**Background**

Laboratories with ultra-high vacuum systems must change samples without venting the process chamber. They need a load lock chamber: a small airlock with six ports that bolts to a gate valve. The user supplies the valve, pump, window, lid, transfer rod and vent valve.

**Goals**

- A sample 30 mm across passes straight from the rod port to the gate valve, and can be watched on the way.
- A 250 l/s turbopump keeps at least 150 l/s at the chamber.
- The gas volume is at most 6 litres, for quick cycles.
- The chamber reaches 1e-8 mbar, with helium leakage below 1e-9 mbar l/s.
- The works cost is about 1,800 euros at 50 chambers a year.

**Constraints**

- Ports: CF160 to the gate valve (203 mm flange, 20 M8 screws on 181 mm); CF40 opposite, on the same axis, for the rod; CF100 below for the pump; CF63 in front for the window; ISO-K63 on top for the lid; KF25 for the vent, wherever there is room. Faces follow ISO 3669, ISO 1609 and ISO 2861.
- Length from valve face to rod face: at most 330 mm. The other port faces stand at most 135 mm from the main axis.
- Mass: at most 12 kg, since one person holds the chamber up to the valve.
- The gate valve alone carries it, with a 10 kg pump below and a 5 kg rod whose weight acts 300 mm beyond its port. A hand may press with 200 N on the rod's end, 600 mm out. Nothing may bend permanently.
- Atmosphere outside and vacuum inside, vented with dry nitrogen; baked at 150 °C.
- The maker is a small fabricator of vacuum vessels. Its lathes have no face-grooving tools, and the price leaves no money for dedicated forming tools.

**Design reasoning**

## What the air and the rod ask for

The atmosphere presses on everything, but lightly. On the CF160 opening it pushes with 0.1 MPa x π/4 x 166.1² = 2.2 kN. The hard case is a hand on the transfer rod. At the foot of the rod's neck, 58 mm behind its flange face, the moment is 200 N x 0.658 m + 50 N x 0.358 m = 150 Nm. That sizes the rod end.

The rest is about tightness. Every joint must be sealed on the vacuum side, because a seam outside leaves a gap inside that feeds gas to the pump for days.

## A round body, as wide as the gate valve allows

A box of flat plate gives easy faces for the ports. A side 160 mm wide bends under the air, though. At 6 mm thick the stress is p b²/2t² = 36 MPa, but four sides 235 mm long then weigh 7 kg before the openings are cut. A 159 x 3 mm tube of that length weighs 2.7 kg. Thinner sides save part of that, but four long vacuum seams remain to be welded and tested, which costs labour that a tube doesn't need. The body is a tube.

A 200 mm tube holds 6.7 litres and covers the valve's 181 mm bolt circle. A 114 mm tube is too small: seen from its axis, the pump neck takes 63° to each side of its centre and the window neck 34°, so the two overlap within their 90°. At 159 mm about 37 mm of wall remains between those two necks.

The 3 mm wall is not set by buckling. A plain long tube collapses at E/(4(1−ν²)) x (t/r)³, about 30 bar. The machining sets it: the end plate's seat leaves 2 mm, and the flats for the necks leave 1.5 mm at their thinnest.

## Short necks, and the screws they rule out

The pump, window and lid sit at one station along the body, 125 mm from the valve face. The pump and window faces stand 120 mm from the axis and the lid's 117 mm. The vent goes 90 mm towards the rod end, on the front.

Short necks serve the pump. A 97.6 mm bore passes 11.6 l/s per cm² x 75 cm² = 870 l/s as a bare hole, and about 600 l/s with the neck's length. In series with 250 l/s that leaves about 176 l/s.

The price is paid behind the flanges. A screw through two 20 mm CF100 flanges and a nut needs some 55 mm behind the flange to go in from the chamber side. That puts the face about 155 mm out, over the 135 mm limit. I keep the short neck, with 20.5 mm behind the pump flange and 23 mm behind the window's. Only nuts fit there, so a mate with tapped holes takes studs.

## CF faces without a face-grooving tool

A CF flange has a sharp edge inside a recess. On the CF160 only 2.65 mm lies between edge and recess wall, and an ordinary turning tool cannot get in. The maker has no face-grooving tools, so a one-piece flange is out.

Each CF flange is therefore two pieces: a bolt ring with a plain stepped bore, and a knife insert that lies in it. On the insert the outer flank of the knife runs out at the rim, so a single-point tool reaches both flanks. The ring's wall centres the copper gasket and its floor backs the insert, so the gasket's load goes through no weld. The split lies wholly on the air side. This costs four extra turned pieces and their stitches, but no special tooling.

Two opposed grooves, 1.5 mm deep, cross each ring's face. They let test helium reach the gasket, whose underside lies about 1 mm below the face when tightened.

## The rod end

The far end of the body is closed by a flat disc 10 mm thick. A dished end or a cone is lighter but needs forming tools. Under air alone the disc, taken as simply supported, sees 1.24 p a²/t² = 7.4 MPa if solid and about twice that round the neck's hole, so its thickness is there for the rod, and for a socket 8 mm deep that holds the neck square.

The neck is 38.1 x 1.6 mm tube with a section modulus of 1,607 mm³. The stress at its seam is 150,000/1,607 = 93 MPa, against a yield of 170 MPa for 304L. This holds only if the whole wall carries, so the neck lands on its full wall at both ends and is fused right through. The bores of plate, neck and insert are all 34.9 mm, which leaves no designed step in the sample's path.

## Necks that find their own place

The pump, lid and window necks sit on the outside of the body, with openings cut to the necks' bores. Necks set through the wall leave a lip inside, and pulled collars need forming tools. Each neck has a saddle that follows the 159 mm cylinder, and two flats in the saddle that drop into a spot face 78 mm from the axis. Saddle and flats set reach, place and squareness, so no welding jig is needed.

The vent neck is narrow enough for its whole end to land on the spot face. It has a plain square end and is turned in one with its flange.

## Steel and processes for fifty a year

Every piece is 304L stainless steel. Aluminium is lighter, but a plain aluminium knife edge is too soft for copper gaskets. 316L costs more and gains nothing in air and dry nitrogen. The surface stays bare, since paint or plating gives off gas in the bake.

- **Body and side necks:** stock tube, sawn and faced, with openings and saddles milled. The body's ends are also turned, for the main flange and the end plate. The end neck is only sawn and faced.
- **Bolt rings, inserts, lid flange and vent stub:** turned. The holes in the rings are drilled; their leak grooves, and the claw groove behind the lid flange, are milled.
- **End plate:** a laser-cut disc, turned all over.

The joints are TIG welds backed with argon: continuous inside, without filler, and only short stitches outside, so that no gas is trapped between two seams. There are no bought parts beyond stock. Gaskets, screws and clamps come with what the user fits.

## Welding from the closed end outwards

1. The end neck goes into the end plate, and the plate into the body.
2. The main bolt ring slides on and its insert is welded. The ring is turned to its angle, drawn against the insert with a gasket and blank, and stitched. Both ends now hold the body round.
3. The vent stub and the three side necks are welded in.
4. The lid flange follows, then the pump, window and rod flanges, each fitted like the main one.

The chamber is then polished.

## Check against the brief

- **Sample path, 30 mm:** met. The bores are 34.9 mm, and play in the sockets still leaves over 34 mm. The window faces the path.
- **Pumping, 150 l/s:** met on paper, at about 176 l/s.
- **Volume, 6 litres:** met, about 5.
- **Length, 330 mm:** met, 295. **Port faces, 135 mm:** met, 120 at most.
- **Mass, 12 kg:** met, about 9.
- **Port standards:** the sizes follow them; knife edges and recesses are to be measured on each chamber.
- **Pump, rod and hand loads:** to be tested. The neck works out at 93 MPa, but the plate round its socket needs a proof load.
- **Atmosphere:** the plain tube has ample margin; the shell with its openings is to be tested under vacuum.
- **1e-8 mbar and helium leakage:** to be tested on each chamber.
- **Bake, 150 °C:** met with FKM rings on the lid and vent, which allow no more.
- **Works cost:** not costed, so the 1,800 euros stay open until material, machining and welding hours are priced for 50 a year, before release. Stock tube, 304L, self-locating necks and the absence of special tools serve it.

Three weak spots remain. Pump and window accept only nuts from behind. A vent clamp 55 mm across clears the window flange by 5.5 mm, so it goes on from the front with its hinge up or down. The joints have crevices on the air side, so the chamber is polished dry and washed, with no pickling acid to stay behind them.

design.py (build123d, millimetres) builds the pieces and their assembly, and ends with product, the parts list, where each made piece names the folder of its shop programs. Its other words: joins: how the copies of a body hold; order: each copy with the way it comes from, and how far; stands: false if it is held, hung or bolted down; mounted: what a wall, door or bench holds; part_of: the larger machine; carries: the load of its use; yearly: how many are made in a year; spec: the ratings, loads, sizes and flows of such a product; fills: oil, gas, sand, potting or vacuum in a vessel, not drawn.

FILE: design.py
"""CF160 load lock chamber: a weldment of stainless steel 304L with six ports."""
from collections import namedtuple
from math import radians, tan

from build123d import *


# Play on the diameter in sockets and seats; the seams lie where the pieces bottom, with no gap
STOCK_PLAY = 0.4  # round a tube as drawn
TURNED_PLAY = 0.2  # round a turned piece
INSERT_PLAY = 0.1  # round a knife insert

# Tubes
Tube = namedtuple("Tube", "d wall play", defaults=[STOCK_PLAY])
BODY = Tube(159, 3)
BOTTOM = Tube(101.6, 2)  # 4 inch tube, wall
TOP = Tube(76.2, 3)  # 3 inch tube, flush with its flange's bore
FRONT = Tube(63.5, 1.6)  # 2 1/2 inch tube, wall
END = Tube(38.1, 1.6)  # 1 1/2 inch tube, flush with the bores at both its ends
VENT = Tube(25, 1.5, TURNED_PLAY)  # turned in one with its flange
BODY_TOLERANCE = 0.4  # outside and bore of the cold-drawn tube, ovality included
SKIM = 0.5  # the body's end is turned true for the main flange's socket
SPIGOT = Tube(BODY.d - 2 * SKIM, BODY.wall - SKIM, TURNED_PLAY)
NECK_SEAT = BODY.d / 2 - BODY.wall / 2  # from the body's axis to the spot faces that pilot the side necks
EDGE = 0.5  # chamfer on the rims, and lead-in of the bolt rings and the end plate's seat
SMALL_EDGE = 0.3  # lead-in for the knife inserts and the ISO-K centring ring

# Layout, from the point where the axes of the three cross ports meet the body's
MAIN_REACH = 125
BOTTOM_REACH = 120
TOP_REACH = 117
FRONT_REACH = 120
END_REACH = 170
VENT_REACH = 100
VENT_X = 90
BODY_END = 120
AXIS_Z = BOTTOM_REACH

# CF flanges to ISO 3669. Each is that standard's knife insert and bolt ring, so that the lathe reaches both
# flanks of the knife in one chucking; the outer stitches fix the ring
CF = namedtuple("CF", "d thick holes hole circle recess knife bore seat socket tube")
CF160 = CF(d=203, thick=22, holes=20, hole=8.4, circle=181, recess=171.4, knife=166.1, bore=155, seat=14, socket=12.5, tube=SPIGOT)
CF100 = CF(d=152, thick=20, holes=16, hole=8.4, circle=130.3, recess=120.6, knife=115.3, bore=99.4, seat=12.5, socket=11, tube=BOTTOM)
CF63 = CF(d=114, thick=17.5, holes=8, hole=8.4, circle=92.2, recess=82.5, knife=77.2, bore=61.2, seat=10.5, socket=9.5, tube=FRONT)
CF40 = CF(d=70, thick=12.7, holes=6, hole=6.7, circle=58.7, recess=48.3, knife=41.9, bore=34.9, seat=7, socket=7.7, tube=END)
KNIFE_DEPTH = 0.65
FLOOR_DEPTH = 1.2
KNIFE_FLANK = 20  # outer flank, degrees from the face
KNIFE_BACK = 20  # inner flank, degrees from the axis
LEAK_GROOVE_WIDTH = 1.5
LEAK_GROOVE_DEPTH = 1.5  # opens under the tightened gasket

# ISO-K63 flange to ISO 1609: its bore takes the centring ring's lip of 70
ISO = namedtuple("ISO", "d thick bore socket tube")
ISO63 = ISO(d=95, thick=12, bore=70.2, socket=6, tube=TOP)
RING_GROOVE_R = 1.5  # in the middle of the rim, for a bolt collar's retaining ring
CLAW_GROOVE_IN, CLAW_GROOVE_OUT, CLAW_GROOVE_DEPTH = 80, 90, 2

# KF25 flange to ISO 2861
KF_D = 40
KF_RIM = 3
KF_RECESS, KF_RECESS_DEPTH = 26.2, 2.5
KF_TAPER = 15  # the back, on which the clamp wedges
KF_ROOT = KF_RIM + (KF_D - VENT.d) / 2 * tan(radians(KF_TAPER))

# End plate, flush in a seat in the body's end
PLATE_THICK = 10  # bears a hand on the far end of the transfer rod
PLATE_SEAT = 155
PLATE_SOCKET = 8  # depth for the end neck
PLATE_D = PLATE_SEAT - TURNED_PLAY


def tube_end(reach, flange):
    """Where a tube bottoms in the socket of a flange whose face stands at reach."""
    return reach - flange.thick + flange.socket


BODY_START = -tube_end(MAIN_REACH, CF160)
SPIGOT_LENGTH = CF160.socket + SKIM  # the tube's end bottoms before its shoulder
END_NECK_START = BODY_END - PLATE_SOCKET
END_NECK_LENGTH = tube_end(END_REACH, CF40) - END_NECK_START

# Side necks: the tube, its outer end from the body's axis, its place along the body, the way it points
Neck = namedtuple("Neck", "tube reach x way")
BOTTOM_NECK = Neck(BOTTOM, tube_end(BOTTOM_REACH, CF100), 0, (0, 0, -1))
TOP_NECK = Neck(TOP, tube_end(TOP_REACH, ISO63), 0, (0, 0, 1))
FRONT_NECK = Neck(FRONT, tube_end(FRONT_REACH, CF63), 0, (0, -1, 0))
VENT_NECK = Neck(VENT, VENT_REACH, VENT_X, (0, -1, 0))

UP = (Align.CENTER, Align.CENTER, Align.MIN)
DOWN = (Align.CENTER, Align.CENTER, Align.MAX)


def bore_d(tube):
    return tube.d - 2 * tube.wall


def socket_d(tube):
    return tube.d + tube.play


def knife_section(cf):
    """Points (r, z) of an insert's face: the bore, the knife's foot, its tip, and the rim."""
    tip, rim = cf.knife / 2, (cf.recess - INSERT_PLAY) / 2
    return [(cf.bore / 2, -FLOOR_DEPTH),
            (tip - (FLOOR_DEPTH - KNIFE_DEPTH) * tan(radians(KNIFE_BACK)), -FLOOR_DEPTH),
            (tip, -KNIFE_DEPTH),
            (rim, -KNIFE_DEPTH - (rim - tip) * tan(radians(KNIFE_FLANK)))]


def bolt_holes(cf):
    """The holes straddle the leak grooves, which lie along x."""
    return PolarLocations(cf.circle / 2, cf.holes, 180 / cf.holes)


def bolt_ring(cf):
    """Face up on z = 0. The wall of its seat centres the gasket, and the seat's floor backs the insert."""
    with BuildPart() as ring:
        Cylinder(cf.d / 2, cf.thick, align=DOWN)
        Hole(socket_d(cf.tube) / 2)
        chamfer(ring.edges().filter_by(GeomType.CIRCLE), EDGE)
        Hole(cf.recess / 2, cf.seat)
        with bolt_holes(cf):
            Hole(cf.hole / 2)
        Box(cf.d, LEAK_GROOVE_WIDTH, LEAK_GROOVE_DEPTH, align=DOWN, mode=Mode.SUBTRACT)
    return ring.part


def knife_insert(cf):
    """As it lies in its bolt ring, with the tube's socket in its back."""
    bore, foot, tip, rim = knife_section(cf)
    with BuildPart() as insert:
        with BuildSketch(Plane.XZ):
            Polygon(bore, foot, tip, rim, (rim[0], -cf.seat), (bore[0], -cf.seat), align=None)
        revolve(axis=Axis.Z)
        chamfer(insert.faces().sort_by(Axis.Z)[0].outer_wire().edges(), SMALL_EDGE)
        with Locations(-Plane.XY.offset(-cf.thick)):
            Hole(socket_d(cf.tube) / 2, cf.socket)
    return insert.part


def side_neck(neck):
    """Stands along z. Its saddle sits on the body, whose axis is x; two flats in it drop into the spot face."""
    with BuildPart() as tube:
        Cylinder(neck.tube.d / 2, neck.reach, align=UP)
        Hole(bore_d(neck.tube) / 2)
        with BuildSketch(Plane.YZ):
            Circle(BODY.d / 2)
            Rectangle(2 * BODY.d, 2 * NECK_SEAT, mode=Mode.INTERSECT)
        extrude(amount=neck.tube.d, both=True, mode=Mode.SUBTRACT)
    return tube.part


def make_body_tube():
    with BuildPart() as body:  # the far wall is plain
        with BuildSketch(Plane.YZ.offset(BODY_START)):
            Circle(BODY.d / 2)
            Circle(bore_d(BODY) / 2, mode=Mode.SUBTRACT)
        extrude(amount=BODY_END - BODY_START)
        with BuildSketch(Plane.YZ.offset(BODY_START)):  # spigot
            Circle(BODY.d / 2)
            Circle(SPIGOT.d / 2, mode=Mode.SUBTRACT)
        extrude(amount=SPIGOT_LENGTH, mode=Mode.SUBTRACT)
        with BuildSketch(Plane.YZ.offset(BODY_END)):  # end plate's seat
            Circle(PLATE_SEAT / 2)
        extrude(amount=-PLATE_THICK, mode=Mode.SUBTRACT)
        chamfer(body.faces().sort_by(Axis.X)[-1].edges(), EDGE)
        for neck in (BOTTOM_NECK, TOP_NECK, FRONT_NECK, VENT_NECK):
            across = Plane((neck.x, 0, 0), z_dir=neck.way)
            with BuildSketch(across):  # opening, flush with the neck's bore
                Circle(bore_d(neck.tube) / 2)
            with BuildSketch(across.offset(NECK_SEAT)):  # spot face
                Circle(socket_d(neck.tube) / 2)
            extrude(amount=BODY.d, mode=Mode.SUBTRACT)
    return body.part


def make_end_plate():
    with BuildPart() as plate:
        Cylinder(PLATE_D / 2, PLATE_THICK, align=DOWN)
        CounterBoreHole(bore_d(END) / 2, socket_d(END) / 2, PLATE_SOCKET)
    return plate.part


def make_end_neck():
    with BuildPart() as tube:
        Cylinder(END.d / 2, END_NECK_LENGTH, align=UP)
        Hole(bore_d(END) / 2)
    return tube.part


def make_bottom_neck():
    return side_neck(BOTTOM_NECK)


def make_top_neck():
    return side_neck(TOP_NECK)


def make_front_neck():
    return side_neck(FRONT_NECK)


def make_main_flange():  # CF160, for the gate valve
    return bolt_ring(CF160)


def make_main_knife_insert():
    return knife_insert(CF160)


def make_bottom_flange():  # CF100, for the pump
    return bolt_ring(CF100)


def make_bottom_knife_insert():
    return knife_insert(CF100)


def make_front_flange():  # CF63, for the window
    return bolt_ring(CF63)


def make_front_knife_insert():
    return knife_insert(CF63)


def make_end_flange():  # CF40, for the transfer rod
    return bolt_ring(CF40)


def make_end_knife_insert():
    return knife_insert(CF40)


def make_top_flange():  # ISO-K63, for the lid
    with BuildPart() as flange:
        Cylinder(ISO63.d / 2, ISO63.thick, align=DOWN)
        chamfer(flange.edges().filter_by(GeomType.CIRCLE), EDGE)
        with Locations(-Plane.XY.offset(-ISO63.thick)):  # tube socket and bore
            CounterBoreHole(ISO63.bore / 2, socket_d(TOP) / 2, ISO63.socket)
        chamfer(flange.faces().sort_by(Axis.Z)[-1].inner_wires()[0].edges(), SMALL_EDGE)
        with BuildSketch(Plane.XY.offset(-ISO63.thick)):  # claw groove
            Circle(CLAW_GROOVE_OUT / 2)
            Circle(CLAW_GROOVE_IN / 2, mode=Mode.SUBTRACT)
        extrude(amount=CLAW_GROOVE_DEPTH, mode=Mode.SUBTRACT)
        with Locations((0, 0, -ISO63.thick / 2)):  # retaining ring's groove
            Torus(ISO63.d / 2, RING_GROOVE_R, mode=Mode.SUBTRACT)
    return flange.part


def make_vent_stub():  # KF25, for the vent valve or a gauge
    with BuildPart() as stub:
        with BuildSketch(Plane.XZ):
            Polygon((0, NECK_SEAT), (VENT.d / 2, NECK_SEAT), (VENT.d / 2, VENT_REACH - KF_ROOT),
                    (KF_D / 2, VENT_REACH - KF_RIM), (KF_D / 2, VENT_REACH), (0, VENT_REACH), align=None)
        revolve(axis=Axis.Z)
        with Locations((0, 0, VENT_REACH)):  # bore and centring ring's recess
            CounterBoreHole(bore_d(VENT) / 2, KF_RECESS / 2, KF_RECESS_DEPTH)
    return stub.part


if __name__ == "__main__":
    main_face = Location((-MAIN_REACH, 0, AXIS_Z), (0, -90, 90))
    end_face = Location((END_REACH, 0, AXIS_Z), (0, 90, 90))
    bottom_face = Location((0, 0, 0), (180, 0, 0))
    front_face = Location((0, -FRONT_REACH, AXIS_Z), (90, 0, 0))
    assembly = Compound(children=[
        Location((0, 0, AXIS_Z)) * make_body_tube(),  # Body tube-1
        main_face * make_main_flange(),  # Main flange-1
        main_face * make_main_knife_insert(),  # Main knife insert-1
        Location((BODY_END, 0, AXIS_Z), (0, 90, 0)) * make_end_plate(),  # End plate-1
        Location((END_NECK_START, 0, AXIS_Z), (0, 90, 0)) * make_end_neck(),  # End neck-1
        end_face * make_end_flange(),  # End flange-1
        end_face * make_end_knife_insert(),  # End knife insert-1
        Location((0, 0, AXIS_Z), (180, 0, 0)) * make_bottom_neck(),  # Bottom neck-1
        bottom_face * make_bottom_flange(),  # Bottom flange-1
        bottom_face * make_bottom_knife_insert(),  # Bottom knife insert-1
        Location((0, 0, AXIS_Z)) * make_top_neck(),  # Top neck-1
        Location((0, 0, AXIS_Z + TOP_REACH)) * make_top_flange(),  # Top flange-1
        Location((0, 0, AXIS_Z), (90, 0, 0)) * make_front_neck(),  # Front neck-1
        front_face * make_front_flange(),  # Front flange-1
        front_face * make_front_knife_insert(),  # Front knife insert-1
        Location((VENT_X, 0, AXIS_Z), (90, 0, 0)) * make_vent_stub(),  # Vent stub-1
    ])

ROD = 600  # overhang of the transfer rod that the user fits
MATERIAL = "stainless steel 304L"
CF_TUBES = {"Main": "Body tube-1", "Bottom": "Bottom neck-1", "Front": "Front neck-1", "End": "End neck-1"}
PIECES = ["Body tube", "Main flange", "End plate", "End neck", "End flange", "Bottom neck", "Bottom flange",
          "Top neck", "Top flange", "Front neck", "Front flange", "Vent stub", *[f"{port} knife insert" for port in CF_TUBES]]
BOLT_RINGS = [f"{port} flange" for port in CF_TUBES]


def fit_flange(port, way):
    """The ring is slid on and the insert welded. The ring is clocked, drawn hard against the insert
    by a gasket and blank that also guard the knife, and stitched."""
    return [{"put": [f"{port} {piece}-1"], "from": way, "travel": 30} for piece in ("flange", "knife insert")]


product = {
    "name": "CF160 load lock chamber",
    "yearly": 50,
    "part_of": "ultra-high vacuum system",
    "pieces": {name: {"folder": name.lower().replace(" ", "_"), "material": MATERIAL, "finish": "stainless steel"}
               for name in PIECES},  # polished after welding
    # TIG, backed with argon. Seams run all round on the vacuum side, without filler, fused 2 deep or through a thinner
    # wall. Stitches lie outside: 308L fillets of leg 1.6, 10 long at a pitch of 20. Beads are not drawn
    "joins": [
        *[[f"{name}-1", "Body tube-1", "weld"] for name in ("Bottom neck", "Top neck", "Front neck", "Vent stub")],  # seam
        *[[f"{port} knife insert-1", tube, "weld"] for port, tube in CF_TUBES.items()],  # seam
        *[[f"{port} flange-1", tube, "weld"] for port, tube in CF_TUBES.items()],  # stitches
        ["Top flange-1", "Top neck-1", "weld"],  # seam only, which leaves the claw groove free
        ["End plate-1", "Body tube-1", "weld"],  # seam, and flush stitches in the lead-in
        ["End neck-1", "End plate-1", "weld"],  # seam through the whole wall, as strong as the tube, and stitches
    ],
    "order": [
        {"put": ["Body tube-1"]},
        # Both ends go on while the body is round, and hold it so while the side necks are welded
        {"group": "closure", "steps": [{"put": ["End plate-1"]}, {"put": ["End neck-1"], "from": [1, 0, 0], "travel": 20}]},
        {"put": ["@closure"], "from": [1, 0, 0], "travel": 30},
        *fit_flange("Main", [-1, 0, 0]),
        {"put": ["Vent stub-1"], "from": VENT_NECK.way, "travel": 20},
        {"put": ["Bottom neck-1"], "from": BOTTOM_NECK.way, "travel": 40},
        {"put": ["Top neck-1"], "from": TOP_NECK.way, "travel": 40},
        {"put": ["Front neck-1"], "from": FRONT_NECK.way, "travel": 40},
        {"put": ["Top flange-1"], "from": TOP_NECK.way, "travel": 30},
        *fit_flange("Bottom", BOTTOM_NECK.way),
        *fit_flange("Front", FRONT_NECK.way),
        *fit_flange("End", [1, 0, 0]),
    ],
    "stands": False,
    "mounted": ["Main flange-1"],  # bolted to the gate valve in use; off the system it stands on its bottom flange
    "carries": [{"on": ["Bottom flange-1"], "newtons": 100}, {"on": ["End flange-1"], "newtons": 50}],  # pump, transfer rod
    "fills": [{"in": "Body tube-1", "of": "vacuum", "litres": 5}],
    "spec": {
        # Only nuts fit behind the bottom and front flanges, so a tapped mate takes M8 studs;
        # the KF clamp goes on with its hinge up or down
        "mates": [
            ["Main flange-1", "CF160 flange", [-MAIN_REACH, 0, AXIS_Z], [-1, 0, 0]],
            ["Bottom flange-1", "CF100 flange", [0, 0, 0], BOTTOM_NECK.way],
            ["Front flange-1", "CF63 flange", [0, -FRONT_REACH, AXIS_Z], FRONT_NECK.way],
            ["End flange-1", "CF40 flange", [END_REACH, 0, AXIS_Z], [1, 0, 0]],
            ["Top flange-1", "ISO-K63 flange", [0, 0, AXIS_Z + TOP_REACH], TOP_NECK.way],
            ["Vent stub-1", "KF25 flange", [VENT_X, -VENT_REACH, AXIS_Z], VENT_NECK.way],
        ],
        "vacuum": [f"{name}-1" for name in PIECES if name not in BOLT_RINGS],
        "mbar": 1e-8,  # with FKM rings on the top and vent ports, which also limit the bake
        "bake_c": 150,
        "size": [MAIN_REACH + END_REACH, FRONT_REACH + CF160.d / 2, BOTTOM_REACH + TOP_REACH],
        "grams": 9000,
        "loads": [{"in": "Body tube-1", "bar": -1},
                  {"on": "End flange-1", "newtons": 50, "way": [0, 0, -1], "at": [END_REACH + ROD / 2, 0, AXIS_Z]},  # the rod's weight
                  {"on": "End flange-1", "newtons": 200, "way": [0, 0, -1], "at": [END_REACH + ROD, 0, AXIS_Z]}],  # a hand on its end
        "flows": [  # vent to pump; the second is the rod's clear path and no flow
            {"of": "nitrogen", "in": [VENT_X, 5 - VENT_REACH, AXIS_Z], "out": [0, 0, 5], "bore": 20},
            {"of": "vacuum", "in": [END_REACH - 5, 0, AXIS_Z], "out": [5 - MAIN_REACH, 0, AXIS_Z], "bore": 34},
        ],
    },
}
